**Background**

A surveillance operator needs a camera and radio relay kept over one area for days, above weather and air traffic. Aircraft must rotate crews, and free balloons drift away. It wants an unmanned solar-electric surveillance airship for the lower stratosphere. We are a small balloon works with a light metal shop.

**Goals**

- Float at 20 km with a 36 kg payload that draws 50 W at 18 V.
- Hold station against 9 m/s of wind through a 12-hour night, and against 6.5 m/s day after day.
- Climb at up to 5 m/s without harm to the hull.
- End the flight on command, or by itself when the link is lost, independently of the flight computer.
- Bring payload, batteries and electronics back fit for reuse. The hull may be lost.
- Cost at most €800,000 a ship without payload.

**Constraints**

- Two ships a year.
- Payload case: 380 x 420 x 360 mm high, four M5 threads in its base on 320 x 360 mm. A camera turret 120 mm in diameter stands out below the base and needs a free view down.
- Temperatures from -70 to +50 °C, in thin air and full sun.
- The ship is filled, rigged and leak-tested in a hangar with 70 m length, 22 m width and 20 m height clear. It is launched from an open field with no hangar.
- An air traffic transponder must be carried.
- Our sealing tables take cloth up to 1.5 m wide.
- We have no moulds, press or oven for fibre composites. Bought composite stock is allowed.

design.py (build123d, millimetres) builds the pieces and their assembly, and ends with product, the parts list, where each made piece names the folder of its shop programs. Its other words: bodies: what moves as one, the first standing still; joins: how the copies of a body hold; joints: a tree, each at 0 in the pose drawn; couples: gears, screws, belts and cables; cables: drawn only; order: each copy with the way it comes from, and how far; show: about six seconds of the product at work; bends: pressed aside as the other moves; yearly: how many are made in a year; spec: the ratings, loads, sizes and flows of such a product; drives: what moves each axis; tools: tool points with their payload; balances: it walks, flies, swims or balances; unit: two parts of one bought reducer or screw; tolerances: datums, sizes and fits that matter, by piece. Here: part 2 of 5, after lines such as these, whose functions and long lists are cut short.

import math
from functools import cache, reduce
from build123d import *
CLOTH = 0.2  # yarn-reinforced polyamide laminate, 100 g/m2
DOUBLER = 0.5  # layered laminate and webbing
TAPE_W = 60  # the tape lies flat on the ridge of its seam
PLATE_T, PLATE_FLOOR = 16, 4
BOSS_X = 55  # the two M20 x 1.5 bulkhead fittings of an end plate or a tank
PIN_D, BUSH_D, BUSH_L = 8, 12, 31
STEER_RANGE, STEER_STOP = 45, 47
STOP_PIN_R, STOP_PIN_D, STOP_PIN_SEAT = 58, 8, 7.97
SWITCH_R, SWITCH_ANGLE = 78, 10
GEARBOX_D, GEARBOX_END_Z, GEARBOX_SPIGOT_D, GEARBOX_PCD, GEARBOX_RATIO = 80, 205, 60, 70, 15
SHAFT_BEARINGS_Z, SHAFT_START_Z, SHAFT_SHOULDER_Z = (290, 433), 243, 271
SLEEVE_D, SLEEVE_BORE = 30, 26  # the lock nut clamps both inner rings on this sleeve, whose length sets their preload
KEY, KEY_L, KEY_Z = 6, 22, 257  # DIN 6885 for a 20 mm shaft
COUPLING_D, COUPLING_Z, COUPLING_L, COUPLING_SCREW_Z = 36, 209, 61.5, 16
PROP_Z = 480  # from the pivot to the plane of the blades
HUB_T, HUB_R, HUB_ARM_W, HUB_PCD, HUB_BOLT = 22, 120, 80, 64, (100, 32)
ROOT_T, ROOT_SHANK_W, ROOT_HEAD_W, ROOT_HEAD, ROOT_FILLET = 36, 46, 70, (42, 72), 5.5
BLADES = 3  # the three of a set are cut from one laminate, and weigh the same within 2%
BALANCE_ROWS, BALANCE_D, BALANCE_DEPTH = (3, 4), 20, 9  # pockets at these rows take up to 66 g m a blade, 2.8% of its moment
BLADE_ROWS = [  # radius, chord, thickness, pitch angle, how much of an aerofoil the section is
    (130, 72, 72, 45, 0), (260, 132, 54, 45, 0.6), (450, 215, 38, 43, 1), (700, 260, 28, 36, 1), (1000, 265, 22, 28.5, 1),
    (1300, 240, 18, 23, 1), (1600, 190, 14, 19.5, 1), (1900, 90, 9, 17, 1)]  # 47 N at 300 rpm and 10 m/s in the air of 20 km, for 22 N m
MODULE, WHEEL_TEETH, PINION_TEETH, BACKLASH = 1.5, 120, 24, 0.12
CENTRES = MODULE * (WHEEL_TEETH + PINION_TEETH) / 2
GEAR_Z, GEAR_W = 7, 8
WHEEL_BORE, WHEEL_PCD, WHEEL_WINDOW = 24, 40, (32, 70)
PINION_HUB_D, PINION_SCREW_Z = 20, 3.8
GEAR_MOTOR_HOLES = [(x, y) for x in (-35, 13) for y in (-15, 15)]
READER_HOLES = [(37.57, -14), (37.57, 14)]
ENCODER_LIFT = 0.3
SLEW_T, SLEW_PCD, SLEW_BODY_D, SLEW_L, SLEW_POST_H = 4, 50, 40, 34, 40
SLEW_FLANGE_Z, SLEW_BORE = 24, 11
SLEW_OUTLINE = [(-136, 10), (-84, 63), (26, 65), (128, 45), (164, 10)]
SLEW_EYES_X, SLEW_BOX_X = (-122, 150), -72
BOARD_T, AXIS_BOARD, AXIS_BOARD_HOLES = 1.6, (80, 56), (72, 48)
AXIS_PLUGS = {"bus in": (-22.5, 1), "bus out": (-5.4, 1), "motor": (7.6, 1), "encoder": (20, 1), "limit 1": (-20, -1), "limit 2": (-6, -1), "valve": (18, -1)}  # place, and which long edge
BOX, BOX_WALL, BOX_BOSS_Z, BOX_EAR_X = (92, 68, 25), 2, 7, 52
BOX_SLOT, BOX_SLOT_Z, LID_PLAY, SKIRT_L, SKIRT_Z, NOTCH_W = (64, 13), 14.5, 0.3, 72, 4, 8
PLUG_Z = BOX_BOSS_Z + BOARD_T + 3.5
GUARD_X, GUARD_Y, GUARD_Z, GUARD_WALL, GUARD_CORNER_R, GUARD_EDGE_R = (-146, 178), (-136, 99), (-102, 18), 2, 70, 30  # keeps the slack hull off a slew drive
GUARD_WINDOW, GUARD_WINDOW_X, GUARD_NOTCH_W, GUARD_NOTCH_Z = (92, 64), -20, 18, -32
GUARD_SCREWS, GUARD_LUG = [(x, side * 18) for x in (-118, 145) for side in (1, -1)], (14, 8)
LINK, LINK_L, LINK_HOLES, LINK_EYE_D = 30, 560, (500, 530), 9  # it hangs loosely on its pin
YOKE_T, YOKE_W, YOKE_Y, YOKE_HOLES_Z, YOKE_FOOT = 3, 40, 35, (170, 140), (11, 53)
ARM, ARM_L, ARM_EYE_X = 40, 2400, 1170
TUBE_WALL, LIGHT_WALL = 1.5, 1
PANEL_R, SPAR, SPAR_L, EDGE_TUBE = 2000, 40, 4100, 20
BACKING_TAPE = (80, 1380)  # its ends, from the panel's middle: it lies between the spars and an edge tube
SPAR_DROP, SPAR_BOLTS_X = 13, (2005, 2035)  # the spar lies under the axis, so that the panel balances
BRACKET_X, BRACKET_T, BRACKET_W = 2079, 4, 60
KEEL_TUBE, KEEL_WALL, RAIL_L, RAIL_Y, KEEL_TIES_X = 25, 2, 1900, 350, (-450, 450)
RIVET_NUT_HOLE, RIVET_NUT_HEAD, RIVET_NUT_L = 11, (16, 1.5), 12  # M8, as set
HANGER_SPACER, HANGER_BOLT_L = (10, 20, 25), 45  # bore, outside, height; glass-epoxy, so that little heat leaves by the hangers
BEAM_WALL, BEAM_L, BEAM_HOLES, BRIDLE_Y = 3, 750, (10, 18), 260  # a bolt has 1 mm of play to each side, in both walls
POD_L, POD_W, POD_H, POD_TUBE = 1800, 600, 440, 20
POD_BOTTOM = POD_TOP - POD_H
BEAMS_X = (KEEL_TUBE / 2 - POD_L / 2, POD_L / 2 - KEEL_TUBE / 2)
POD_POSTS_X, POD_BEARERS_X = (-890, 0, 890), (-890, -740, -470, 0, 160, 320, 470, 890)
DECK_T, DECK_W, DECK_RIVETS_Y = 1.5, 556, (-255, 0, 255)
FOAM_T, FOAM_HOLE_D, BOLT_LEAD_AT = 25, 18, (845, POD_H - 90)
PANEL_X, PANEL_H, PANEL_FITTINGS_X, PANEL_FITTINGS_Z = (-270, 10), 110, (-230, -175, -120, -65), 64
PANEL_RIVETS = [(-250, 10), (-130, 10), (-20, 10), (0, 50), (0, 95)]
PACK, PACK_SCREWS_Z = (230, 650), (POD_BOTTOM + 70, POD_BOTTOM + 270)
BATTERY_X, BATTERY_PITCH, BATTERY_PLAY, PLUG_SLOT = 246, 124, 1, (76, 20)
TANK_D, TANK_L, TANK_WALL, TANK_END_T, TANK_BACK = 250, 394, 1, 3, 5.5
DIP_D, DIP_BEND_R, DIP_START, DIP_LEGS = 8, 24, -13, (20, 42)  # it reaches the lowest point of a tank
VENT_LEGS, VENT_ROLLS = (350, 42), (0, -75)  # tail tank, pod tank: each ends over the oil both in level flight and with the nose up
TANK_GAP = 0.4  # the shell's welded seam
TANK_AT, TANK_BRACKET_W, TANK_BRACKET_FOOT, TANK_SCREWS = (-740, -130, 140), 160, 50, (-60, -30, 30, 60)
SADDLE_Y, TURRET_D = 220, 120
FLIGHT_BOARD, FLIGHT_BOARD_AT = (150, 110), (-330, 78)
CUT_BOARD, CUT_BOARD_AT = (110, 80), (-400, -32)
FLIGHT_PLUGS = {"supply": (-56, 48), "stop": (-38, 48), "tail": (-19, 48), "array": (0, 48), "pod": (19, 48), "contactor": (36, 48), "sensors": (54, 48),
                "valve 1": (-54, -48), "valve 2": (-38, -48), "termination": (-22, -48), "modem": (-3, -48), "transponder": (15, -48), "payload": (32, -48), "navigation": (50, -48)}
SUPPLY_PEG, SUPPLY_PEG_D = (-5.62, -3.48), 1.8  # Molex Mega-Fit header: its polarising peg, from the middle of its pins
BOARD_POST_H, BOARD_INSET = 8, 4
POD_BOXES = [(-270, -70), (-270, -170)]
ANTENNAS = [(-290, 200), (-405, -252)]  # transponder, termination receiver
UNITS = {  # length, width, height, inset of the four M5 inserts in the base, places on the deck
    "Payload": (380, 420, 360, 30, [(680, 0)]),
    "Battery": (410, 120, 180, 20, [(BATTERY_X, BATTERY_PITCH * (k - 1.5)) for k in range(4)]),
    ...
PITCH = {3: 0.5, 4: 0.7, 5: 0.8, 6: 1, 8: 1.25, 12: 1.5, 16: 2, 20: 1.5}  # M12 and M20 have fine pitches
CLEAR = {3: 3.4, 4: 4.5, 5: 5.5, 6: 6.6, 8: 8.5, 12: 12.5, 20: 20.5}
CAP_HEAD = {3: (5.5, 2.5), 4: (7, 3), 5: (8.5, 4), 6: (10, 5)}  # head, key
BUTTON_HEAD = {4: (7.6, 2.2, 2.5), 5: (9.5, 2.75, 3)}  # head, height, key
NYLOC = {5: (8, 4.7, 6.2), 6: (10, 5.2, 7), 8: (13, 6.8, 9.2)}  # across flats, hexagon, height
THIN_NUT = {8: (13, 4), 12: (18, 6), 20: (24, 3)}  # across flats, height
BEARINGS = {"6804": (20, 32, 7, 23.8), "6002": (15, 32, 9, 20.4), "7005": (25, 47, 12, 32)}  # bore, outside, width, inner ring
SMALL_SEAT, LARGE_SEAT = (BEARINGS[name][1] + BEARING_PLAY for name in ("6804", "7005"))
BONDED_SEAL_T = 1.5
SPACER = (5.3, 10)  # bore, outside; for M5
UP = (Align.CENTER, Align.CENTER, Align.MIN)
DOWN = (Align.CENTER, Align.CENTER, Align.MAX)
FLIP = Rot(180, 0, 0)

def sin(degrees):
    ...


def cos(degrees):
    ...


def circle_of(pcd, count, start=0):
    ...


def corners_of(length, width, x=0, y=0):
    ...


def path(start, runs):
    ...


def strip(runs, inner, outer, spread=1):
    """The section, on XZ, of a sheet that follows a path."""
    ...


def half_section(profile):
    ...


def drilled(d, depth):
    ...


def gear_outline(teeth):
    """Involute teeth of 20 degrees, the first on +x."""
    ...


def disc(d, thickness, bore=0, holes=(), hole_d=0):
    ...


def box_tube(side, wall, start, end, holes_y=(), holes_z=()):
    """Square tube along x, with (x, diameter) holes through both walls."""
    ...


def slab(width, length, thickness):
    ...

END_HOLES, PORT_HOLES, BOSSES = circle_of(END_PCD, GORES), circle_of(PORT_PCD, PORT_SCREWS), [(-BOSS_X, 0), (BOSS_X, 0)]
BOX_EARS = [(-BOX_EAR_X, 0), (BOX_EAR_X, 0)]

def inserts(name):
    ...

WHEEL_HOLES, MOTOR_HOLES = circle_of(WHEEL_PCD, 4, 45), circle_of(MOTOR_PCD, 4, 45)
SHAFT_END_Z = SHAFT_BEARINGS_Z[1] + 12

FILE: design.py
SHAFT_HOUSING = [(GEARBOX_SPIGOT_D + 0.04, GEARBOX_END_Z, 0.5), (GEARBOX_D + 2, GEARBOX_END_Z, 0.5), (GEARBOX_D + 2, GEARBOX_END_Z + 10, 0.5), (56, GEARBOX_END_Z + 10), (56, SHAFT_END_Z, 1),
                 (LARGE_SEAT, SHAFT_END_Z, 0.5), (LARGE_SEAT, SHAFT_BEARINGS_Z[1]), (42, SHAFT_BEARINGS_Z[1]), (42, SHAFT_BEARINGS_Z[0] + 12), (LARGE_SEAT, SHAFT_BEARINGS_Z[0] + 12), (LARGE_SEAT, SHAFT_BEARINGS_Z[0]),
                 (48, SHAFT_BEARINGS_Z[0] - 2), (48, GEARBOX_END_Z + 3.5, 0.5), (GEARBOX_SPIGOT_D + 0.04, GEARBOX_END_Z + 3.5)]


@cache
def make_shaft_housing():
    with BuildPart() as housing:
        revolve(half_section(SHAFT_HOUSING), Axis.Z)
        with Locations(*[(x, y, GEARBOX_END_Z + 10) for x, y in circle_of(GEARBOX_PCD, 4, 45)]):
            Hole(CLEAR[6] / 2, 10)
    return housing.part


SHAFT_THREAD = (SHAFT_SHOULDER_Z, SHAFT_BEARINGS_Z[0] + 2)  # M25 x 1.5; it runs out under the bearing
CAP_THREAD = (PROP_Z + HUB_T + 3, PROP_Z + HUB_T + 17)  # M16
PROPELLER_SHAFT = [(0, SHAFT_START_Z), (20, SHAFT_START_Z, 0.8), (20, SHAFT_SHOULDER_Z), (25, SHAFT_SHOULDER_Z, 1.2), (25, SHAFT_END_Z), (31, SHAFT_END_Z, 0.3), (31, SHAFT_END_Z + 3),
                   (80, SHAFT_END_Z + 3, 0.5), (80, PROP_Z - HUB_T, 0.5), (24.96, PROP_Z - HUB_T), (24.96, PROP_Z + HUB_T - 1, 0.8), (16, PROP_Z + HUB_T - 1), (16, CAP_THREAD[1], 1.4), (0, CAP_THREAD[1])]
CAP_RELIEF = (13, PROP_Z + HUB_T - 1, CAP_THREAD[0])  # diameter, from, to
HUB_HOLES = circle_of(HUB_PCD, 6, 30)


@cache
def make_propeller_shaft():
    with BuildPart() as shaft:
        revolve(half_section(PROPELLER_SHAFT), Axis.Z)
        with BuildSketch(Plane.XZ):
            with Locations((CAP_RELIEF[0] / 2, CAP_RELIEF[1])):
                Rectangle(5, CAP_RELIEF[2] - CAP_RELIEF[1], align=Align.MIN)
        revolve(axis=Axis.Z, mode=Mode.SUBTRACT)
        with BuildSketch(Plane((6.5, 0, KEY_Z), x_dir=(0, 0, 1), z_dir=(1, 0, 0))):
            SlotOverall(KEY_L, KEY)
        extrude(amount=KEY, mode=Mode.SUBTRACT)
        with Locations(*[(x, y, PROP_Z - HUB_T) for x, y in HUB_HOLES]):
            Hole(3, 10)  # M6
    return shaft.part


SLEEVE_Z = SHAFT_BEARINGS_Z[0] + BEARINGS["7005"][2]
BEARING_SLEEVE = [(SLEEVE_BORE, SLEEVE_Z), (SLEEVE_D, SLEEVE_Z), (SLEEVE_D, SHAFT_BEARINGS_Z[1]), (SLEEVE_BORE, SHAFT_BEARINGS_Z[1])]


@cache
def make_bearing_sleeve():
    with BuildPart() as sleeve:
        revolve(half_section(BEARING_SLEEVE), Axis.Z)
    return sleeve.part


COUPLING = [(20.03, 0, 0.5), (COUPLING_D, 0, 0.8), (COUPLING_D, COUPLING_L, 0.8), (20.03, COUPLING_L, 0.5)]
KEYWAY_TOP = 12.8


@cache
def make_coupling():
    with BuildPart() as sleeve:
        revolve(half_section(COUPLING), Axis.Z)
        Box(KEYWAY_TOP, KEY + 0.03, COUPLING_L, align=(Align.MIN, Align.CENTER, Align.MIN), mode=Mode.SUBTRACT)
        with Locations(Location((0, 0, COUPLING_SCREW_Z), (0, -90, 0))):
            Cylinder(2.5, COUPLING_D, align=UP, mode=Mode.SUBTRACT)  # M5
    return sleeve.part


def root_outline(end, play=0):
    """A blade's flanged root, out to radius end, where it flares; with play, its pocket in the hub."""
    head, shank = ROOT_HEAD_W / 2 + play, ROOT_SHANK_W / 2 + play
    side = [(ROOT_HEAD[0] - play, head), (ROOT_HEAD[1], head), (ROOT_HEAD[1], shank), (end, shank)]
    side += [] if play else [(end, shank + 6), (end + 1, shank + 6)]
    with BuildSketch() as outline:
        Polygon(*[(x, -y) for x, y in side], *side[::-1], align=None)
        fillet(vertices().filter_by(lambda v: v.X < end - 1 or not play and abs(v.Y) < shank + 1), ROOT_FILLET - 0.1 * bool(play))
    return outline.sketch


def hub_outline():
    with BuildSketch() as outline:
        with PolarLocations(0, BLADES):
            Rectangle(HUB_R, HUB_ARM_W, align=(Align.MIN, Align.CENTER))
        fillet(vertices().filter_by(lambda v: math.hypot(v.X, v.Y) < HUB_ARM_W), 20)
        fillet(vertices().filter_by(lambda v: math.hypot(v.X, v.Y) > HUB_R), 6)
    return outline.sketch


HUB_BOLTS = [tuple((Rot(0, 0, 360 * k / BLADES) * Pos(HUB_BOLT[0], side * HUB_BOLT[1])).position)[:2] for k in range(BLADES) for side in (1, -1)]
ROOT_PLAY = 0.15


@cache
def make_hub_half():
    with BuildPart() as hub:
        extrude(hub_outline(), amount=-HUB_T)
        with BuildSketch():
            with PolarLocations(0, BLADES):
                add(root_outline(HUB_R + 15, ROOT_PLAY))
        extrude(amount=-ROOT_T / 2, mode=Mode.SUBTRACT)
        Hole(12.5)
        with Locations(*HUB_HOLES):
            Hole(CLEAR[6] / 2)
        with Locations(*HUB_BOLTS):
            Hole(CLEAR[5] / 2)
        chamfer(hub.edges().filter_by(GeomType.CIRCLE).filter_by(lambda e: abs(e.radius - 12.5) < 0.01), 0.5)
    return hub.part


HUB_CAP = [(0, 36), (20, 36), (38, 24), (46, 10), (46, 0, 0.5), (16, 0), (16, 21), (14, 21), (14, 26), (0, 26)]


@cache
def make_hub_cap():
    with BuildPart() as cap:
        revolve(half_section(HUB_CAP), Axis.Z)
        with PolarLocations(0, 2):
            with Locations(Location((23, 0, 5), (0, 90, 0))):
                add(drilled(4, 6), mode=Mode.SUBTRACT)  # for a pin spanner
    return cap.part


def blade_section(radius, chord, thickness, pitch, foil):
    """Points round a section, from one side of the blunt trailing edge to the other."""
    points = []
    for turn in range(-160, 161, 20):
        along = chord * ((1 - cos(turn)) / 2 - 0.5 + 0.12 * foil)
        high = thickness / 2 * sin(turn) * (1 + 0.55 * foil * cos(turn)) / (1 + 0.12 * foil) + 0.025 * foil * chord * sin(turn) ** 2
        points.append((radius, -along * cos(pitch) - high * sin(pitch), along * sin(pitch) - high * cos(pitch)))
    return points


BALANCE_POCKETS = [Location(blade_section(*BLADE_ROWS[k])[4], (-BLADE_ROWS[k][3], 0, 0)) for k in BALANCE_ROWS]  # on the flat face, where the blade is thickest


@cache
def make_blade():
    with BuildPart() as blade:
        rims = [blade_section(*row) for row in BLADE_ROWS]
        loft([Face(Wire([Edge.make_spline(rim, parameters=list(range(len(rim)))), Edge.make_line(rim[-1], rim[0])])) for rim in rims])
        extrude(root_outline(BLADE_ROWS[0][0]), amount=ROOT_T / 2, both=True)
        with Locations(*[pocket * Pos(0, 0, 1) for pocket in BALANCE_POCKETS]):
            add(drilled(BALANCE_D, BALANCE_DEPTH + 1), mode=Mode.SUBTRACT)
    return blade.part


# ================================================================ gearing of the three slow axes
WINDOW_HALF = STEER_STOP + math.degrees(math.asin(STOP_PIN_D / 2 / STOP_PIN_R))


def wheel_sketch(outline):
    flag = SWITCH_ANGLE + STEER_RANGE + 3
    with BuildSketch() as window:
        Circle(WHEEL_WINDOW[1])
        Circle(WHEEL_WINDOW[0], mode=Mode.SUBTRACT)
        Polygon((0, 0), (200 * cos(WINDOW_HALF), -200 * sin(WINDOW_HALF)), (200 * cos(WINDOW_HALF), 200 * sin(WINDOW_HALF)), align=None, mode=Mode.INTERSECT)
        fillet(vertices(), 6)
    with BuildSketch() as wheel:
        add(outline)
        Circle(WHEEL_BORE / 2, mode=Mode.SUBTRACT)
        with PolarLocations(0, 3):
            add(window.sketch, mode=Mode.SUBTRACT)
        with Locations(*[(SWITCH_R * cos(flag), side * SWITCH_R * sin(flag)) for side in (1, -1)]):
            Circle(4.5, mode=Mode.SUBTRACT)  # the limit switches see these
    return wheel.sketch


@cache
def make_gear_wheel():
    with BuildPart() as wheel:
        extrude(wheel_sketch(gear_outline(WHEEL_TEETH)), amount=GEAR_W, dir=(0, 0, 1))
        with Locations(*[Pos(*p) * FLIP for p in WHEEL_HOLES]):
            CounterSinkHole(CLEAR[5] / 2, 5.6, counter_sink_angle=90)
        with Locations((0, 0, GEAR_W)):
            CounterSinkHole(WHEEL_BORE / 2, WHEEL_BORE / 2 + 0.4, counter_sink_angle=90)
    return wheel.part


PINION_D, PINION_TURN = MODULE * (PINION_TEETH + 2), 180 / PINION_TEETH  # its set screw lies under a gap
PINION = [(8, 0.5, 0.3), (PINION_HUB_D, 0.5, 0.3), (PINION_HUB_D, GEAR_Z), (PINION_D, GEAR_Z), (PINION_D, GEAR_Z + GEAR_W), (8, GEAR_Z + GEAR_W, 0.3)]


@cache
def make_pinion():
    with BuildPart() as pinion:
        revolve(half_section(PINION), Axis.Z)
        extrude(gear_outline(PINION_TEETH), amount=GEAR_Z + GEAR_W, dir=(0, 0, 1), mode=Mode.INTERSECT)
        with Locations(Rot(0, 0, -PINION_TURN) * Location((0, 0, PINION_SCREW_Z), (0, 90, 0))):
            Cylinder(2, PINION_HUB_D, align=UP, mode=Mode.SUBTRACT)  # M4
    return pinion.part


SLEW_MOTOR_HOLES = [(CENTRES - y, x) for x, y in GEAR_MOTOR_HOLES]
YOKE_HOLES = corners_of(2 * YOKE_FOOT[0], 2 * YOKE_FOOT[1])


@cache
def make_slew_plate():
    with BuildPart() as plate:
        with BuildSketch():
            Polygon(*[(x, -y) for x, y in SLEW_OUTLINE], *SLEW_OUTLINE[::-1], align=None)
            fillet(vertices(), 10)
            Circle(SLEW_BODY_D / 2 + 0.1, mode=Mode.SUBTRACT)
            with Locations(*circle_of(SLEW_PCD, 4, 45), *SLEW_MOTOR_HOLES):
                Circle(CLEAR[4] / 2, mode=Mode.SUBTRACT)
            with Locations((CENTRES, 0)):
                Circle(7, mode=Mode.SUBTRACT)
            with Locations(*YOKE_HOLES, *[(x, 0) for x in SLEW_EYES_X]):
                Circle(CLEAR[5] / 2, mode=Mode.SUBTRACT)
            with Locations(*READER_HOLES):
                Circle(1.5, mode=Mode.SUBTRACT)  # M3
            with Locations(*GUARD_SCREWS):
                Circle(CLEAR[3] / 2, mode=Mode.SUBTRACT)
            with Locations(*[(SLEW_BOX_X, x) for x, _ in BOX_EARS]):
                Circle(2, mode=Mode.SUBTRACT)  # M4
            with Locations((SLEW_BOX_X, 0)):
                RectangleRounded(44, 60, 12, mode=Mode.SUBTRACT)
            with Locations((66, 0)):
                RectangleRounded(28, 60, 10, mode=Mode.SUBTRACT)
        extrude(amount=-SLEW_T)
    return plate.part


def guard_form(inset):
    """The outside of a drive guard, or the room within."""
    with BuildPart() as form:
        with BuildSketch(Plane.XY.offset(GUARD_Z[1])):
            with Locations((GUARD_X[0] + inset, GUARD_Y[0] + inset)):
                RectangleRounded(GUARD_X[1] - GUARD_X[0] - 2 * inset, GUARD_Y[1] - GUARD_Y[0] - 2 * inset, GUARD_CORNER_R - inset, align=Align.MIN)
        extrude(amount=GUARD_Z[0] - GUARD_Z[1] + inset)
        fillet(form.edges().group_by(Axis.Z)[0], GUARD_EDGE_R - inset)
    return form.part


@cache
def make_drive_guard():
    """A smooth hood over the plate, gears, motor and box of a slew drive."""
    with BuildPart() as guard:
        add(guard_form(0))
        add(guard_form(GUARD_WALL), mode=Mode.SUBTRACT)
        fillet(guard.edges().group_by(Axis.Z)[-1], 0.4 * GUARD_WALL)
        with BuildSketch(Plane.XY.offset(-SLEW_T)):  # lugs under the plate
            for x, y in GUARD_SCREWS:
                wall = GUARD_X[x > 0] - math.copysign(GUARD_WALL / 2, x)
                with Locations((x, y)):
                    Circle(GUARD_LUG[0] / 2)
                with Locations(((x + wall) / 2, y)):
                    Rectangle(abs(wall - x), GUARD_LUG[0])
                with Locations((x, y)):
                    Circle(1.15, mode=Mode.SUBTRACT)
        extrude(amount=-GUARD_LUG[1])
        with BuildSketch(Plane.XY.offset(GUARD_Z[0])):  # the yoke and the cables come in here
            with Locations((GUARD_WINDOW_X, 0)):
                RectangleRounded(*GUARD_WINDOW, 10)
        extrude(amount=GUARD_WALL, mode=Mode.SUBTRACT)
        with BuildSketch(Plane.YZ):  # the rigging lines leave at both ends
            with Locations((0, GUARD_Z[1])):
                SlotOverall(2 * (GUARD_Z[1] - GUARD_NOTCH_Z), GUARD_NOTCH_W, rotation=90)
        extrude(amount=GUARD_X[1], both=True, mode=Mode.SUBTRACT)
    return guard.part


SLEW_HOUSING = [(SMALL_SEAT, -SLEW_L, 0.4), (SLEW_BODY_D, -SLEW_L, 0.5), (SLEW_BODY_D, -SLEW_T - 8), (60, -SLEW_T - 8, 0.5), (60, -SLEW_T, 0.5), (SLEW_BODY_D, -SLEW_T), (SLEW_BODY_D, 0, 0.5),
                (SMALL_SEAT, 0, 0.4), (SMALL_SEAT, -7), (28, -7), (28, 7 - SLEW_L), (SMALL_SEAT, 7 - SLEW_L)]


@cache
def make_slew_housing():
    with BuildPart() as housing:
        revolve(half_section(SLEW_HOUSING), Axis.Z)
        with Locations(*circle_of(SLEW_PCD, 4, 45)):
            Hole(2)  # M4
    return housing.part


ENCODER_Z = -SLEW_T - SLEW_POST_H
SLEW_THREAD = (ENCODER_Z - ENCODER_LIFT, 1.5 - SLEW_L)  # M20 x 1; it runs out under the bearing
SLEW_SHAFT = [(SLEW_BORE, ENCODER_Z - 19, 0.5), (15, ENCODER_Z - 19, 0.5), (15, SLEW_THREAD[0]), (20, SLEW_THREAD[0], 0.8), (20, 0), (WHEEL_BORE - 0.03, 0, 0.4), (WHEEL_BORE - 0.03, GEAR_Z + GEAR_W),
              (54, GEAR_Z + GEAR_W, 0.5), (54, SLEW_FLANGE_Z, 0.5), (SLEW_BORE, SLEW_FLANGE_Z, 1)]


@cache
def make_slew_shaft():
    with BuildPart() as shaft:
        revolve(half_section(SLEW_SHAFT), Axis.Z)
        with Locations(*WHEEL_HOLES, *circle_of(WHEEL_PCD, 2)):
            Hole(2.5)  # M5
    return shaft.part


BOARD_SCREWS = corners_of(*AXIS_BOARD_HOLES)


@cache
def make_driver_box():
    with BuildPart() as box:
        with BuildSketch():
            RectangleRounded(*BOX[:2], 6)
        extrude(amount=BOX[2])
        with BuildSketch():
            SlotCenterToCenter(2 * BOX_EAR_X, 14)
        extrude(amount=3)
        with BuildSketch(Plane.XY.offset(BOX_WALL)):
            RectangleRounded(BOX[0] - 2 * BOX_WALL, BOX[1] - 2 * BOX_WALL, 4)
        extrude(amount=BOX[2], mode=Mode.SUBTRACT)
        with Locations(*BOARD_SCREWS):
            Cylinder(3.5, BOX_BOSS_Z, align=UP)
            Hole(1.15)
        with Locations(*BOX_EARS):
            Hole(CLEAR[4] / 2)
        with BuildSketch(Plane.XZ):  # the plugs go in through both sides
            with Locations((0, BOX_SLOT_Z)):
                RectangleRounded(*BOX_SLOT, 2)
        extrude(amount=BOX[1], both=True, mode=Mode.SUBTRACT)
    return box.part


@cache
def make_driver_lid():
    """Its skirts shut the box's slots, with a notch for each cable; notches and rim are stopped with silicone."""
    board_top, outer = BOX_BOSS_Z + BOARD_T, BOX[1] + 2 * (LID_PLAY + BOX_WALL)
    with BuildPart() as lid:
        with BuildSketch(Plane.XY.offset(BOX[2] + LID_PLAY)):
            RectangleRounded(*BOX[:2], 6)
            Rectangle(SKIRT_L, outer)
        extrude(amount=BOX_WALL)
        with BuildSketch(Plane.XY.offset(BOX[2] + LID_PLAY)):
            with GridLocations(0, outer - BOX_WALL, 1, 2):
                Rectangle(SKIRT_L, BOX_WALL)
        extrude(amount=SKIRT_Z - BOX[2] - LID_PLAY)
        for x, side in AXIS_PLUGS.values():
            with BuildSketch(Plane.XZ.offset(-side * (outer - BOX_WALL) / 2)):
                with Locations((x, SKIRT_Z)):
                    SlotCenterToCenter(2 * (PLUG_Z - SKIRT_Z), NOTCH_W, rotation=90)
            extrude(amount=BOX_WALL, both=True, mode=Mode.SUBTRACT)
        with Locations(*[(x, y, board_top) for x, y in BOARD_SCREWS]):  # posts that clamp the board
            Cylinder(4.2, BOX[2] + 1 - board_top, align=UP)
            Hole(1.6)
        with Locations(*[(x, y, board_top + 2) for x, y in BOARD_SCREWS]):
            Cylinder(3.1, BOX[2], align=UP, mode=Mode.SUBTRACT)
    return lid.part


def board(size):
    """The bare board; once tested, it is lacquered against frost."""
    with BuildPart() as part:
        with BuildSketch():
            Rectangle(*size)
            with Locations(*corners_of(size[0] - 2 * BOARD_INSET, size[1] - 2 * BOARD_INSET)):
                Circle(1.6, mode=Mode.SUBTRACT)
        extrude(amount=BOARD_T)
    return part.part


@cache
def make_axis_board():
    return board(AXIS_BOARD)


@cache
def make_flight_board():
    with BuildPart() as part:
        add(board(FLIGHT_BOARD))
        with Locations(Pos(*FLIGHT_PLUGS["supply"]) * Pos(*SUPPLY_PEG)):
            Hole(SUPPLY_PEG_D / 2)
    return part.part


@cache
def make_termination_board():
    return board(CUT_BOARD)


# ================================================================ solar array
@cache
def make_link_arm():
    return box_tube(LINK, TUBE_WALL, -LINK / 2, LINK_L - LINK / 2, [(0, LINK_EYE_D), *[(x, CLEAR[5]) for x in LINK_HOLES]])


@cache
def make_yoke_leg():
    """Stands on the azimuth plate, and reaches in to the link arm."""
    r, cant = 1.5 * YOKE_T, 30
    slant = (YOKE_Y - LINK / 2 - YOKE_T / 2 - 2 * r * (1 - cos(cant))) / sin(cant)
    foot, rise = YOKE_FOOT[1] + 10 - YOKE_Y - r, 75
    top = YOKE_HOLES_Z[0] - SLEW_T + 10 - (YOKE_T / 2 + r + rise + slant * cos(cant) + 2 * r * sin(cant))
    runs = path((-YOKE_FOOT[1] - 10, YOKE_T / 2, 0), [(0, foot), (-r, -90), (0, rise), (r, cant), (0, slant), (-r, -cant), (0, top)])
    with BuildPart() as leg:
        extrude(strip(runs, -YOKE_T / 2, YOKE_T / 2), amount=YOKE_W / 2, both=True)
        with Locations(*[(-YOKE_FOOT[1], side * YOKE_FOOT[0]) for side in (1, -1)], *[Location((0, 0, z - SLEW_T), (0, 90, 0)) for z in YOKE_HOLES_Z]):
            Hole(CLEAR[5] / 2)
    return leg.part


@cache
def make_drive_arm():
    with BuildPart() as arm:
        add(box_tube(ARM, TUBE_WALL, -ARM_L / 2, ARM_L / 2, [(side * ARM_EYE_X, CLEAR[5]) for side in (1, -1)], [(0, 14), *[(x, CLEAR[5]) for x, _ in circle_of(WHEEL_PCD, 2)]]))
        with Locations(*circle_of(WHEEL_PCD, 2)):  # the screws go in through the lower wall
            Cylinder(5.5, ARM, align=DOWN, mode=Mode.SUBTRACT)
    return arm.part


@cache
def make_main_spar():
    return box_tube(SPAR, TUBE_WALL, -SPAR_L / 2, SPAR_L / 2, [(side * x, CLEAR[5]) for side in (1, -1) for x in SPAR_BOLTS_X])


@cache
def make_cross_spar():
    return box_tube(SPAR, TUBE_WALL, SPAR / 2, PANEL_R)


EDGE_L = (PANEL_R - SPAR) * math.sqrt(2) - EDGE_TUBE  # on its middle line, between the spars


@cache
def make_edge_tube():
    with BuildPart() as tube:
        add(box_tube(EDGE_TUBE, LIGHT_WALL, -EDGE_L, EDGE_L))
        for side in (1, -1):
            split(bisect_by=Plane((side * EDGE_L / 2, 0, 0), z_dir=(-side, 1, 0)), keep=Keep.TOP)
    return tube.part


@cache
def make_array_backing():
    """One of two strips."""
    return slab(PANEL_R / math.sqrt(2), PANEL_R * math.sqrt(2), DOUBLER)


@cache
def make_backing_tape():
    return slab(TAPE_W, BACKING_TAPE[1] - BACKING_TAPE[0], CLOTH)


BRACKET_BENDS = (1.5 * BRACKET_T, BRACKET_X - SPAR_BOLTS_X[0] + 12 - 2 * BRACKET_T, SPAR + 0.2 - 2 * BRACKET_T)  # middle radius, leg, base


@cache
def make_spar_bracket():
    """z = 0 lies on a slew shaft's flange; the legs take the main spar."""
    r, leg, base = BRACKET_BENDS
    runs = path((-base / 2 - r, 2 * BRACKET_T + leg, -90), [(0, leg), (-r, -90), (0, base), (-r, -90), (0, leg)])
    with BuildPart() as bracket:
        extrude(strip(runs, -BRACKET_T / 2, BRACKET_T / 2), amount=BRACKET_W / 2, both=True)
        Hole(7)
        with Locations(*circle_of(WHEEL_PCD, 2, 90), *[Location((0, -SPAR_DROP, BRACKET_X - x), (0, 90, 0)) for x in SPAR_BOLTS_X]):
            Hole(CLEAR[5] / 2)
    return bracket.part


# ================================================================ pod and ballast
DECK_Z = POD_BOTTOM + POD_TUBE + DECK_T
POD_Y = (POD_W - POD_TUBE) / 2
POST_L = POD_H - 2 * POD_TUBE
RIVET_D = 4.1


def one_wall(tube, places):
    """Rivet holes through the near wall of a pod tube."""
    with BuildPart() as part:
        add(tube)
        with Locations(*places):
            Cylinder(RIVET_D / 2, POD_TUBE, align=UP, mode=Mode.SUBTRACT)
    return part.part


@cache
def make_top_longeron():
    return box_tube(POD_TUBE, TUBE_WALL, -POD_L / 2, POD_L / 2)


@cache
def make_hanger_beam():
    """Lies across the pod; it hangs from the rails by its ends, and takes two legs of the parachute's bridle."""
    with BuildPart() as beam:
        add(box_tube(KEEL_TUBE, BEAM_WALL, -BEAM_L / 2, BEAM_L / 2, holes_z=[(side * x, d) for side in (1, -1) for x, d in ((BRIDLE_Y, CLEAR[8]), (RAIL_Y, BEAM_HOLES[0]))]))
        with Locations((-RAIL_Y, 0), (RAIL_Y, 0)):  # a bolt's head goes through the lower wall, and bears on the upper
            Cylinder(BEAM_HOLES[1] / 2, KEEL_TUBE, align=DOWN, mode=Mode.SUBTRACT)
    return beam.part


@cache
def make_bottom_longeron():
    return one_wall(make_top_longeron(), [Pos(x, 0, 0) for x, z in PANEL_RIVETS if z < POD_TUBE])


@cache
def make_pod_tie():
    return box_tube(POD_TUBE, TUBE_WALL, POD_TUBE - POD_W / 2, POD_W / 2 - POD_TUBE)


@cache
def make_deck_bearer():
    return one_wall(make_pod_tie(), [Pos(x, 0, 0) for x in DECK_RIVETS_Y])


@cache
def make_front_post():
    return box_tube(POD_TUBE, TUBE_WALL, 0, POST_L)


@cache
def make_middle_post():
    return one_wall(make_front_post(), [Pos(z - POD_TUBE, 0, 0) for _, z in PANEL_RIVETS if z > POD_TUBE])


@cache
def make_rear_post():
    with BuildPart() as post:
        add(make_front_post())
        with Locations(*[(z - POD_BOTTOM - POD_TUBE, 0) for z in PACK_SCREWS_Z]):
            Cylinder(CLEAR[5] / 2, POD_TUBE, align=UP, mode=Mode.SUBTRACT)
            Cylinder(5, POD_TUBE, align=DOWN, mode=Mode.SUBTRACT)  # the screws go in through the forward wall
    return post.part


BRACE_L = POST_L / sin(45)


@cache
def make_pod_brace():
    with BuildPart() as tube:
        add(box_tube(POD_TUBE, TUBE_WALL, -BRACE_L, BRACE_L))
        for side in (1, -1):
            split(bisect_by=Plane((side * BRACE_L / 2, 0, 0), z_dir=(-side, -side, 0)), keep=Keep.TOP)
    return tube.part


UNIT_SCREWS = {name: [(x + dx, y + dy) for x, y in unit[4] for dx, dy in inserts(name)] for name, unit in UNITS.items()}
DECK_RIVETS = [(x, y) for x in POD_BEARERS_X for y in DECK_RIVETS_Y]
TANK_FEET = [(TANK_AT[0] + x, TANK_AT[1] - TANK_BRACKET_FOOT + 15) for x in TANK_SCREWS]
BOARD_POSTS = [p for size, at in ((FLIGHT_BOARD, FLIGHT_BOARD_AT), (CUT_BOARD, CUT_BOARD_AT)) for p in corners_of(size[0] - 2 * BOARD_INSET, size[1] - 2 * BOARD_INSET, *at)]
POD_BOX_EARS = [(x + dx, y) for x, y in POD_BOXES for dx, _ in BOX_EARS]
TURRET = UNITS["Payload"][4][0]


@cache
def make_deck():
    with BuildPart() as deck:
        with BuildSketch():
            RectangleRounded(POD_L, DECK_W, 5)
            for d, places in ((CLEAR[5], [*sum(UNIT_SCREWS.values(), []), *TANK_FEET]), (CLEAR[12], ANTENNAS), (RIVET_D, DECK_RIVETS), (4.2, BOARD_POSTS), (5.4, POD_BOX_EARS),
                              (TURRET_D + 10, [TURRET])):
                with Locations(*places):
                    Circle(d / 2, mode=Mode.SUBTRACT)
        extrude(amount=-DECK_T)
    return deck.part


@cache
def make_service_panel():
    with BuildPart() as panel:
        with BuildSketch():
            with Locations((PANEL_X[0], 0)):
                RectangleRounded(PANEL_X[1] - PANEL_X[0], PANEL_H, 4, align=Align.MIN)
            for d, places in ((RIVET_D, PANEL_RIVETS), (CLEAR[20], [(x, PANEL_FITTINGS_Z) for x in PANEL_FITTINGS_X])):
                with Locations(*places):
                    Circle(d / 2, mode=Mode.SUBTRACT)
        extrude(amount=DECK_T)
    return panel.part


@cache
def make_side_foam():
    with BuildPart() as foam:
        with BuildSketch():
            with Locations((-POD_L / 2, 0)):
                Rectangle(POD_L + FOAM_T, POD_H + FOAM_T, align=Align.MIN)
            with Locations(*[(x, POD_H - 1) for x in BEAMS_X]):
                Rectangle(KEEL_TUBE + 2, 2 * KEEL_TUBE, align=(Align.CENTER, Align.MIN), mode=Mode.SUBTRACT)
            with Locations(*[(side * BOLT_LEAD_AT[0], BOLT_LEAD_AT[1]) for side in (1, -1)]):
                Circle(FOAM_HOLE_D / 2, mode=Mode.SUBTRACT)
            with Locations((PANEL_X[0] - 2, 0)):
                Rectangle(PANEL_X[1] - PANEL_X[0] + 4, PANEL_H + 2, align=Align.MIN, mode=Mode.SUBTRACT)
        extrude(amount=FOAM_T)
    return foam.part


@cache
def make_front_foam():
    with BuildPart() as foam:
        Box(POD_W - 1, POD_H + FOAM_T, FOAM_T, align=(Align.CENTER, Align.MIN, Align.MIN))
    return foam.part


@cache
def make_floor_foam():
    with BuildPart() as foam:
        with BuildSketch():
            with Locations((FOAM_T / 2, 0)):
                Rectangle(POD_L + FOAM_T, POD_W + 2 * FOAM_T)
            with Locations(TURRET):
                Circle(TURRET_D / 2 + 5, mode=Mode.SUBTRACT)
            with Locations(*ANTENNAS):
                Circle(15, mode=Mode.SUBTRACT)
        extrude(amount=FOAM_T)
    return foam.part


@cache
def make_lid_foam():
    with BuildPart() as foam:
        Box(POD_L - 2 * KEEL_TUBE - 2, POD_W - 1, FOAM_T, align=UP)
    return foam.part


BATTERY_ROOM = (UNITS["Battery"][0] + 2 * BATTERY_PLAY, UNITS["Battery"][1] + 3 * BATTERY_PITCH + 2 * BATTERY_PLAY, UNITS["Battery"][2])
BATTERY_BOX = (BATTERY_ROOM[0] + 2 * FOAM_T, BATTERY_ROOM[1] + 2 * FOAM_T)


@cache
def make_battery_pad():
    with BuildPart() as foam:
        with BuildSketch():
            Rectangle(*BATTERY_BOX)
            with Locations(*[(x - BATTERY_X, y) for x, y in UNIT_SCREWS["Battery"]]):
                Circle(FOAM_HOLE_D / 2, mode=Mode.SUBTRACT)
        extrude(amount=FOAM_T)
    return foam.part


@cache
def make_battery_side():
    return slab(BATTERY_ROOM[0], BATTERY_ROOM[2], FOAM_T)


@cache
def make_battery_end():
    return slab(BATTERY_BOX[1], BATTERY_ROOM[2], FOAM_T)


@cache
def make_battery_cover():
    with BuildPart() as foam:
        with BuildSketch():
            Rectangle(*BATTERY_BOX)
            with Locations(*[(plugs("Battery")[0][0], y) for _, y in UNITS["Battery"][4]]):
                SlotOverall(*PLUG_SLOT, rotation=90, mode=Mode.SUBTRACT)
        extrude(amount=FOAM_T)
    return foam.part


@cache
def make_keel_rail():
    with BuildPart() as rail:
        add(box_tube(KEEL_TUBE, KEEL_WALL, -RAIL_L / 2, RAIL_L / 2))
        with Locations(*[(x, 0) for x in BEAMS_X]):
            Cylinder(RIVET_NUT_HOLE / 2, KEEL_TUBE, align=DOWN, mode=Mode.SUBTRACT)
    return rail.part


@cache
def make_keel_tie():
    return box_tube(KEEL_TUBE, KEEL_WALL, KEEL_TUBE / 2 - RAIL_Y, RAIL_Y - KEEL_TUBE / 2)


@cache
def make_tank_shell():
    r = (TANK_D - TANK_WALL) / 2
    gap = math.degrees(TANK_GAP / 2 / r)
    runs = path((r * sin(gap), r * cos(gap), -gap), [(r, 360 - 2 * gap)])
    with BuildPart() as shell:
        extrude(strip(runs, -TANK_WALL / 2, TANK_WALL / 2), amount=TANK_L / 2, both=True)
    return shell.part


@cache
def make_tank_head():
    return disc(TANK_D + 4, TANK_END_T, 0, BOSSES, 20.2)


@cache
def make_tank_end():
    return disc(TANK_D + 4, TANK_END_T)


BOSS_TOP = 10
TANK_BOSS = [(8, -TANK_BACK - TANK_END_T - 8, 0.3), (20, -TANK_BACK - TANK_END_T - 8, 0.5), (20, -TANK_BACK), (30, -TANK_BACK, 0.3), (30, -BONDED_SEAL_T, 0.3), (20, -BONDED_SEAL_T), (20, BOSS_TOP, 1.2),
             (12, BOSS_TOP), (12, -2), (10.5, -2), (10.5, -6), (8, -6)]  # M20 x 1.5 outside, M12 x 1.5 inside


@cache
def make_tank_boss():
    with BuildPart() as boss:
        revolve(half_section(TANK_BOSS), Axis.Z)
    return boss.part


def tank_tube(legs):
    with BuildPart() as tube:
        with BuildLine(Plane.XZ) as middle:
            corner = -legs[0] - DIP_BEND_R
            FilletPolyline((0, 0), (0, corner), (DIP_BEND_R + legs[1], corner), radius=DIP_BEND_R)
        with BuildSketch():
            Circle(DIP_D / 2)
            Circle(DIP_D / 2 - LIGHT_WALL, mode=Mode.SUBTRACT)
        sweep(path=middle.line)
    return tube.part


@cache
def make_dip_tube():
    return tank_tube(DIP_LEGS)


@cache
def make_vent_tube():
    return tank_tube(VENT_LEGS)


@cache
def make_tank_bracket():
    """Its upright lies on x = 0 to 4; the foot points to +x."""
    t = PLATE_FLOOR
    high = TANK_AT[2] + BOSS_X + 25
    runs = path((t / 2, high, -90), [(0, high - 2 * t), (-1.5 * t, -90), (0, TANK_BRACKET_FOOT - 2 * t)])
    with BuildPart() as bracket:
        extrude(strip(runs, -t / 2, t / 2), amount=TANK_BRACKET_W / 2, both=True)
        chamfer(bracket.edges().filter_by(Axis.X).group_by(Axis.Z)[-1], 50)
        with Locations(*[Location((0, 0, TANK_AT[2] + x), (0, 90, 0)) for x, _ in BOSSES]):
            Hole(CLEAR[20] / 2)
        with Locations(*[(TANK_BRACKET_FOOT - 15, y) for y in TANK_SCREWS]):
            Hole(CLEAR[5] / 2)
    return bracket.part


@cache
def make_tank_saddle():
    with BuildPart() as saddle:
        with BuildSketch():
            Rectangle(240, 80, align=(Align.CENTER, Align.MIN))
            with Locations((0, TANK_AT[2])):
                Circle(TANK_D / 2, mode=Mode.SUBTRACT)
        extrude(amount=FOAM_T)
    return saddle.part


# ================================================================ catalogue units
WORM_GEAR_MOTOR_BOX_L = 58  # gearbox length
WORM_GEAR_MOTOR_BOX_W = 40  # gearbox width
WORM_GEAR_MOTOR_BOX_H = 33  # gearbox height
WORM_GEAR_MOTOR_END = 18  # from the shaft to the gearbox's far end
WORM_GEAR_MOTOR_MOTOR = 31.5  # motor diameter
WORM_GEAR_MOTOR_MOTOR_L = 52  # motor length
WORM_GEAR_MOTOR_SHAFT = 8  # output shaft's diameter
WORM_GEAR_MOTOR_OUT = 15  # shaft beyond the mounting face
WORM_GEAR_MOTOR_FLAT = 7  # shaft across its flat
WORM_GEAR_MOTOR_FLAT_L = 12  # length of the flat
WORM_GEAR_MOTOR_BACK = 0  # shaft beyond the other side (0 = one shaft end)
WORM_GEAR_MOTOR_BOSS = 13  # diameter of the bush round the shaft
WORM_GEAR_MOTOR_BOSS_H = 1  # height of that bush
WORM_GEAR_MOTOR_HX = 48  # fixing holes, along the gearbox
WORM_GEAR_MOTOR_HY = 30  # fixing holes, across
WORM_GEAR_MOTOR_SCREW = 4  # fixing thread, metric coarse
WORM_GEAR_MOTOR_DEEP = 6  # depth of the thread

@cache
def make_worm_gear_motor_gearbox():
    mid = WORM_GEAR_MOTOR_END - WORM_GEAR_MOTOR_BOX_L / 2
    with BuildPart() as gearbox:
        with Locations((mid, 0, -WORM_GEAR_MOTOR_BOX_H / 2)):
            Box(WORM_GEAR_MOTOR_BOX_L, WORM_GEAR_MOTOR_BOX_W, WORM_GEAR_MOTOR_BOX_H)
        fillet(gearbox.edges().filter_by(Axis.Z), 3)
        with BuildSketch(Plane.XY.offset(-2)):
            with Locations((mid, 0)):
                RectangleRounded(WORM_GEAR_MOTOR_BOX_L, WORM_GEAR_MOTOR_BOX_W, 3)
                RectangleRounded(WORM_GEAR_MOTOR_BOX_L - 0.8, WORM_GEAR_MOTOR_BOX_W - 0.8, 2.6, mode=Mode.SUBTRACT)
        extrude(amount=-0.4, mode=Mode.SUBTRACT)  # the joint under the cover plate
        with Locations((0, 0, WORM_GEAR_MOTOR_BOSS_H / 2)):
            Cylinder(WORM_GEAR_MOTOR_BOSS / 2, WORM_GEAR_MOTOR_BOSS_H)
        with Locations((0, 0, -WORM_GEAR_MOTOR_BOX_H / 2)):
            Cylinder(WORM_GEAR_MOTOR_SHAFT / 2 + 0.05, 2 * WORM_GEAR_MOTOR_BOX_H, mode=Mode.SUBTRACT)
        with Locations(*[(mid + x * WORM_GEAR_MOTOR_HX / 2, y * WORM_GEAR_MOTOR_HY / 2, -WORM_GEAR_MOTOR_DEEP / 2) for x in (-1, 1) for y in (-1, 1)]):
            Cylinder(WORM_GEAR_MOTOR_SCREW / 2, WORM_GEAR_MOTOR_DEEP, mode=Mode.SUBTRACT)
    return gearbox.part


@cache
def make_worm_gear_motor_motor():
    back = WORM_GEAR_MOTOR_END - WORM_GEAR_MOTOR_BOX_L - WORM_GEAR_MOTOR_MOTOR_L
    with BuildPart() as motor:
        with Locations(Location((back + WORM_GEAR_MOTOR_MOTOR_L / 2, 0, -WORM_GEAR_MOTOR_BOX_H / 2), (0, 90, 0))):
            Cylinder(WORM_GEAR_MOTOR_MOTOR / 2, WORM_GEAR_MOTOR_MOTOR_L)
        fillet(motor.faces().sort_by(Axis.X)[0].edges(), 1.5)
        with Locations(Location((back - 1.2, 0, -WORM_GEAR_MOTOR_BOX_H / 2), (0, 90, 0))):
            Cylinder(WORM_GEAR_MOTOR_MOTOR * 0.2, 2.4)  # the rear bearing
    return motor.part


@cache
def make_worm_gear_motor_tags():
    back = WORM_GEAR_MOTOR_END - WORM_GEAR_MOTOR_BOX_L - WORM_GEAR_MOTOR_MOTOR_L
    with BuildPart() as tags:
        with Locations((back - 4, WORM_GEAR_MOTOR_MOTOR * 0.33, -WORM_GEAR_MOTOR_BOX_H / 2), (back - 4, -WORM_GEAR_MOTOR_MOTOR * 0.33, -WORM_GEAR_MOTOR_BOX_H / 2)):
            Box(8, 0.5, 2.8)
            Cylinder(0.6, 3, rotation=(90, 0, 0), mode=Mode.SUBTRACT)
    return tags.part


@cache
def make_worm_gear_motor_shaft():
    with BuildPart() as shaft:
        with Locations((0, 0, (WORM_GEAR_MOTOR_OUT - WORM_GEAR_MOTOR_BOX_H - WORM_GEAR_MOTOR_BACK) / 2)):
            Cylinder(WORM_GEAR_MOTOR_SHAFT / 2, WORM_GEAR_MOTOR_OUT + WORM_GEAR_MOTOR_BOX_H + WORM_GEAR_MOTOR_BACK)
        chamfer(shaft.edges().filter_by(GeomType.CIRCLE), 0.4)
        with Locations((WORM_GEAR_MOTOR_FLAT, 0, WORM_GEAR_MOTOR_OUT - WORM_GEAR_MOTOR_FLAT_L / 2)):
            Box(WORM_GEAR_MOTOR_SHAFT, WORM_GEAR_MOTOR_SHAFT, WORM_GEAR_MOTOR_FLAT_L, mode=Mode.SUBTRACT)
        if WORM_GEAR_MOTOR_BACK:
            with Locations((WORM_GEAR_MOTOR_FLAT, 0, WORM_GEAR_MOTOR_FLAT_L / 2 - WORM_GEAR_MOTOR_BOX_H - WORM_GEAR_MOTOR_BACK)):
                Box(WORM_GEAR_MOTOR_SHAFT, WORM_GEAR_MOTOR_SHAFT, WORM_GEAR_MOTOR_FLAT_L, mode=Mode.SUBTRACT)
    return shaft.part


HEXAGON_STANDOFF_MALE_M = 3  # both threads, major diameter
HEXAGON_STANDOFF_MALE_PITCH = 0.5  # thread pitch
HEXAGON_STANDOFF_MALE_L = 40  # length of the hexagon, the height that it gives
HEXAGON_STANDOFF_MALE_STUD = 6  # stud length
HEXAGON_STANDOFF_MALE_AF = 5.5  # width across flats
HEXAGON_STANDOFF_MALE_DEPTH = 6  # female thread depth


@cache
def make_hexagon_standoff_male_standoff():
    up, down = (Align.CENTER, Align.CENTER, Align.MIN), (Align.CENTER, Align.CENTER, Align.MAX)
    with BuildPart() as standoff:
        Cylinder(0.59 * HEXAGON_STANDOFF_MALE_AF, HEXAGON_STANDOFF_MALE_L, align=up)
        chamfer(standoff.edges().filter_by(GeomType.CIRCLE), 0.08 * HEXAGON_STANDOFF_MALE_AF)  # turned ends, which cut the hexagon's corners
        with BuildSketch():
            RegularPolygon(HEXAGON_STANDOFF_MALE_AF / 2, 6, major_radius=False, rotation=30)
        extrude(amount=HEXAGON_STANDOFF_MALE_L, mode=Mode.INTERSECT)
        with Locations((0, 0, HEXAGON_STANDOFF_MALE_L)):
            Cylinder(HEXAGON_STANDOFF_MALE_M / 2, HEXAGON_STANDOFF_MALE_DEPTH, align=down, mode=Mode.SUBTRACT)  # female thread, at its major diameter
        Cylinder(HEXAGON_STANDOFF_MALE_M / 2 - 0.65 * HEXAGON_STANDOFF_MALE_PITCH, 1.5 * HEXAGON_STANDOFF_MALE_PITCH, align=down)  # undercut
        with Locations((0, 0, -1.5 * HEXAGON_STANDOFF_MALE_PITCH)):
            Cylinder(HEXAGON_STANDOFF_MALE_M / 2, HEXAGON_STANDOFF_MALE_STUD - 1.5 * HEXAGON_STANDOFF_MALE_PITCH, align=down)  # stud
        chamfer(standoff.edges().group_by(Axis.Z)[0], 0.6 * HEXAGON_STANDOFF_MALE_PITCH)
    return standoff.part


BLIND_RIVET_D = 4  # body diameter
BLIND_RIVET_GRIP = DECK_T + TUBE_WALL  # stack that it is drawn set in
BLIND_RIVET_HEAD = 8.4  # head diameter
BLIND_RIVET_RIM = 0.59  # thickness of the head's rim, over the sheet
BLIND_RIVET_CROWN = 1.7  # height of the head over the sheet
BLIND_RIVET_SINK = 0.0  # depth of the 120 degree countersink, 0 for a dome head
BLIND_RIVET_BULB = 5.8  # diameter of the set blind end
BLIND_RIVET_MANDREL = 2.45  # mandrel diameter


@cache
def make_blind_rivet_body():
    bore, back = BLIND_RIVET_MANDREL / 2, -BLIND_RIVET_GRIP
    with BuildPart() as body:
        with BuildSketch(Plane.XZ):
            with BuildLine():
                Polyline((BLIND_RIVET_HEAD / 2, BLIND_RIVET_RIM), (BLIND_RIVET_HEAD / 2, 0), (BLIND_RIVET_D / 2, -BLIND_RIVET_SINK), (BLIND_RIVET_D / 2, back))
                Spline((BLIND_RIVET_D / 2, back), (BLIND_RIVET_BULB / 2, back - 0.4 * BLIND_RIVET_D), (0.54 * BLIND_RIVET_D, back - BLIND_RIVET_D), tangents=((1, 0), (-0.2, -1)))  # swollen by the mandrel
                Polyline((0.54 * BLIND_RIVET_D, back - BLIND_RIVET_D), (bore, back - BLIND_RIVET_D), (bore, BLIND_RIVET_CROWN))
                ThreePointArc((bore, BLIND_RIVET_CROWN), (0.32 * BLIND_RIVET_HEAD, BLIND_RIVET_RIM + 0.72 * (BLIND_RIVET_CROWN - BLIND_RIVET_RIM)), (BLIND_RIVET_HEAD / 2, BLIND_RIVET_RIM))
            make_face()
        revolve(axis=Axis.Z)
    return body.part


@cache
def make_blind_rivet_mandrel():
    top, tail = 0.3 * BLIND_RIVET_CROWN, -BLIND_RIVET_GRIP - BLIND_RIVET_D
    with BuildPart() as mandrel:
        with Locations((0, 0, (top + tail) / 2)):
            Cylinder(BLIND_RIVET_MANDREL / 2, top - tail)  # broken off inside the head
        with Locations((0, 0, tail - 0.2 * BLIND_RIVET_D)):
            Cylinder(0.46 * BLIND_RIVET_D, 0.4 * BLIND_RIVET_D)
        fillet(mandrel.edges().group_by(Axis.Z)[0], 0.25 * BLIND_RIVET_D)
    return mandrel.part


EYE_BOLT_D = 8  # thread, major diameter
EYE_BOLT_L = 40  # thread length below the collar
EYE_BOLT_COLLAR = 20  # collar diameter
EYE_BOLT_E = 6  # collar height
EYE_BOLT_OUTER = 36  # ring, outer diameter
EYE_BOLT_INNER = 20  # ring, inner diameter


@cache
def make_eye_bolt():
    wire = (EYE_BOLT_OUTER - EYE_BOLT_INNER) / 2
    with BuildPart() as bolt:
        Cylinder(EYE_BOLT_D / 2, EYE_BOLT_L, align=DOWN)
        chamfer(bolt.faces().sort_by(Axis.Z)[0].edges(), PITCH[EYE_BOLT_D] * 0.6)
        Cylinder(EYE_BOLT_COLLAR / 2, 0.45 * EYE_BOLT_E, align=UP)
        with Locations((0, 0, 0.45 * EYE_BOLT_E)):  # the collar rises as a cone into the ring
            Cone(0.49 * EYE_BOLT_COLLAR, 0.28 * wire, 0.55 * EYE_BOLT_E, align=UP)
        with Locations(Location((0, 0, EYE_BOLT_OUTER / 2), (90, 0, 0))):
            Torus(EYE_BOLT_OUTER / 2 - wire / 2, wire / 2)
    return bolt.part


# ================================================================ other bought parts
def screw(d, length, head, key, top):
    with BuildPart() as part:
        revolve(half_section([(0, -length), (d, -length, 0.12 * d), *head, (0, top)]), Axis.Z)
        with BuildSketch(Plane.XY.offset(top)):
            RegularPolygon(key / 2, 6, major_radius=False)
        extrude(amount=-0.45 * d, mode=Mode.SUBTRACT)
    return part.part


@cache
def make_cap_screw(d, length):
    head, key = CAP_HEAD[d]
    return screw(d, length, [(d, 0), (head, 0), (head, d, 0.1 * d)], key, d)


@cache
def make_button_screw(d, length):
    head, high, key = BUTTON_HEAD[d]
    return screw(d, length, [(d, 0), (head, 0), (head, 0.15 * high), (0.8 * head, 0.65 * high), (0.45 * head, high)], key, high)


@cache
def make_countersunk_screw():
    return screw(5, 16, [(5, -3.1), (11.2, 0)], 3, 0)


@cache
def make_set_screw(d, length):
    return screw(d, length, [(d, 0)], d / 2, 0)


@cache
def make_tapping_screw():
    with BuildPart() as part:
        revolve(half_section([(0, -9.5), (0.6, -9.5), (2.9, -7.2), (2.9, 0), (5.5, 0), (5.5, 1.4), (3.6, 2.4), (0, 2.4)]), Axis.Z)
    return part.part


@cache
def make_shoulder_screw():
    return screw(6, 11, [(6, 0), (PIN_D - 0.02, 0), (PIN_D - 0.02, 40), (13, 40), (13, 45.5, 0.5)], 4, 45.5)


@cache
def make_separation_bolt():
    """It parts at the groove under its head; the lead goes into the head's end."""
    with BuildPart() as bolt:
        revolve(half_section([(0, -HANGER_BOLT_L), (8, -HANGER_BOLT_L, 1), (8, -2), (6, -2), (6, 0), (16, 0), (16, 28, 0.5), (9, 28), (9, 48), (0, 48)]), Axis.Z)
        with BuildSketch(Plane.XY.offset(28)):
            RegularPolygon(13 / 2, 6, major_radius=False)
        extrude(amount=12)
    return bolt.part


@cache
def make_rivet_nut():
    """As set in a keel rail's wall, with its folded collar behind it."""
    (head, high), body = RIVET_NUT_HEAD, RIVET_NUT_HOLE
    with BuildPart() as nut:
        revolve(half_section([(9, high), (head, high, 0.4), (head, 0), (body, 0), (body, -KEEL_WALL), (1.35 * body, -KEEL_WALL, 0.4), (1.35 * body, -KEEL_WALL - 2, 0.4), (body, -KEEL_WALL - 2),
                              (body, -RIVET_NUT_L, 0.4), (8, -RIVET_NUT_L), (8, -4), (9, -4)]), Axis.Z)
    return nut.part


@cache
def make_tube_plug(side, wall):
    """z = 0 lies on the tube's end; the rounded head stands out over its corners."""
    with BuildPart() as plug:
        with BuildSketch():
            RectangleRounded(side + 3, side + 3, 4)
        extrude(amount=5)
        fillet(plug.edges().group_by(Axis.Z)[-1], 3)
        with BuildSketch():
            RectangleRounded(side - 2 * wall + 0.08, side - 2 * wall + 0.08, 2.5)  # over its ribs, as pressed in
            RectangleRounded(side - 2 * wall - 4, side - 2 * wall - 4, 1, mode=Mode.SUBTRACT)
        extrude(amount=-13)
    return plug.part


def hexagon(flats, high, bore, collar=0):
    with BuildPart() as part:
        with BuildSketch():
            RegularPolygon(flats / 2, 6, major_radius=False)
        extrude(amount=high)
        if collar:
            Cylinder(0.46 * flats, collar, align=UP)
        Hole(bore / 2)
    return part.part


@cache
def make_nyloc(d):
    return hexagon(*NYLOC[d][:2], d, NYLOC[d][2])


@cache
def make_dome_nut():
    """DIN 986 M5: no thread stands out to catch the cloth."""
    with BuildPart() as nut:
        add(hexagon(*NYLOC[5][:2], 5))
        with BuildSketch(Plane.XZ):
            with BuildLine():
                Polyline((0, 10.5), (0, 9.7), (2.5, 9.2), (2.5, NYLOC[5][1]), (3.8, NYLOC[5][1]), (3.8, 7.5))
                RadiusArc((3.8, 7.5), (0.8, 10.5), -3)
                Line((0.8, 10.5), (0, 10.5))
            make_face()
        revolve(axis=Axis.Z)
    return nut.part


@cache
def make_thin_nut(d):
    return hexagon(*THIN_NUT[d], d)


@cache
def make_standoff(d, flats, high, stud):
    with BuildPart() as part:
        with BuildSketch():
            RegularPolygon(flats / 2, 6, major_radius=False)
        extrude(amount=high)
        Cylinder(d / 2, stud, align=DOWN)
        with Locations((0, 0, high)):
            Hole(d / 2, 2.4 * d)
    return part.part


@cache
def make_bearing_nut(d, outside, high, face):
    with BuildPart() as nut:
        revolve(half_section([(d, 0), (face, 0), (outside, 1.5), (outside, high), (d, high)]), Axis.Z)
        with PolarLocations(outside / 2, 4):
            Box(4, 4, 3 * high, mode=Mode.SUBTRACT)
    return nut.part


@cache
def make_clinch_nut():
    with BuildPart() as nut:
        revolve(half_section([(4, -0.9), (5.4, -0.9), (5.4, 0), (7.9, 0), (7.9, 2), (4, 2)]), Axis.Z)
    return nut.part


@cache
def make_ring(bore, outside, high):
    """Washers, seals, clinch standoffs and carbon tubes."""
    return disc(outside, high, bore)


@cache
def make_spacer(tube):
    """Stands between the walls of a square tube, so that a bolt can't crush it."""
    return make_ring(*SPACER, tube - 2 * TUBE_WALL)


@cache
def make_grommet(bore, hole, length):
    """z = 0 lies on the wall; the sleeve goes down into its hole."""
    with BuildPart() as grommet:
        revolve(half_section([(bore, -length), (hole, -length, 0.5), (hole, 0), (hole + 3, 0), (hole + 3, 2, 0.8), (bore, 2, 0.5)]), Axis.Z)
    return grommet.part
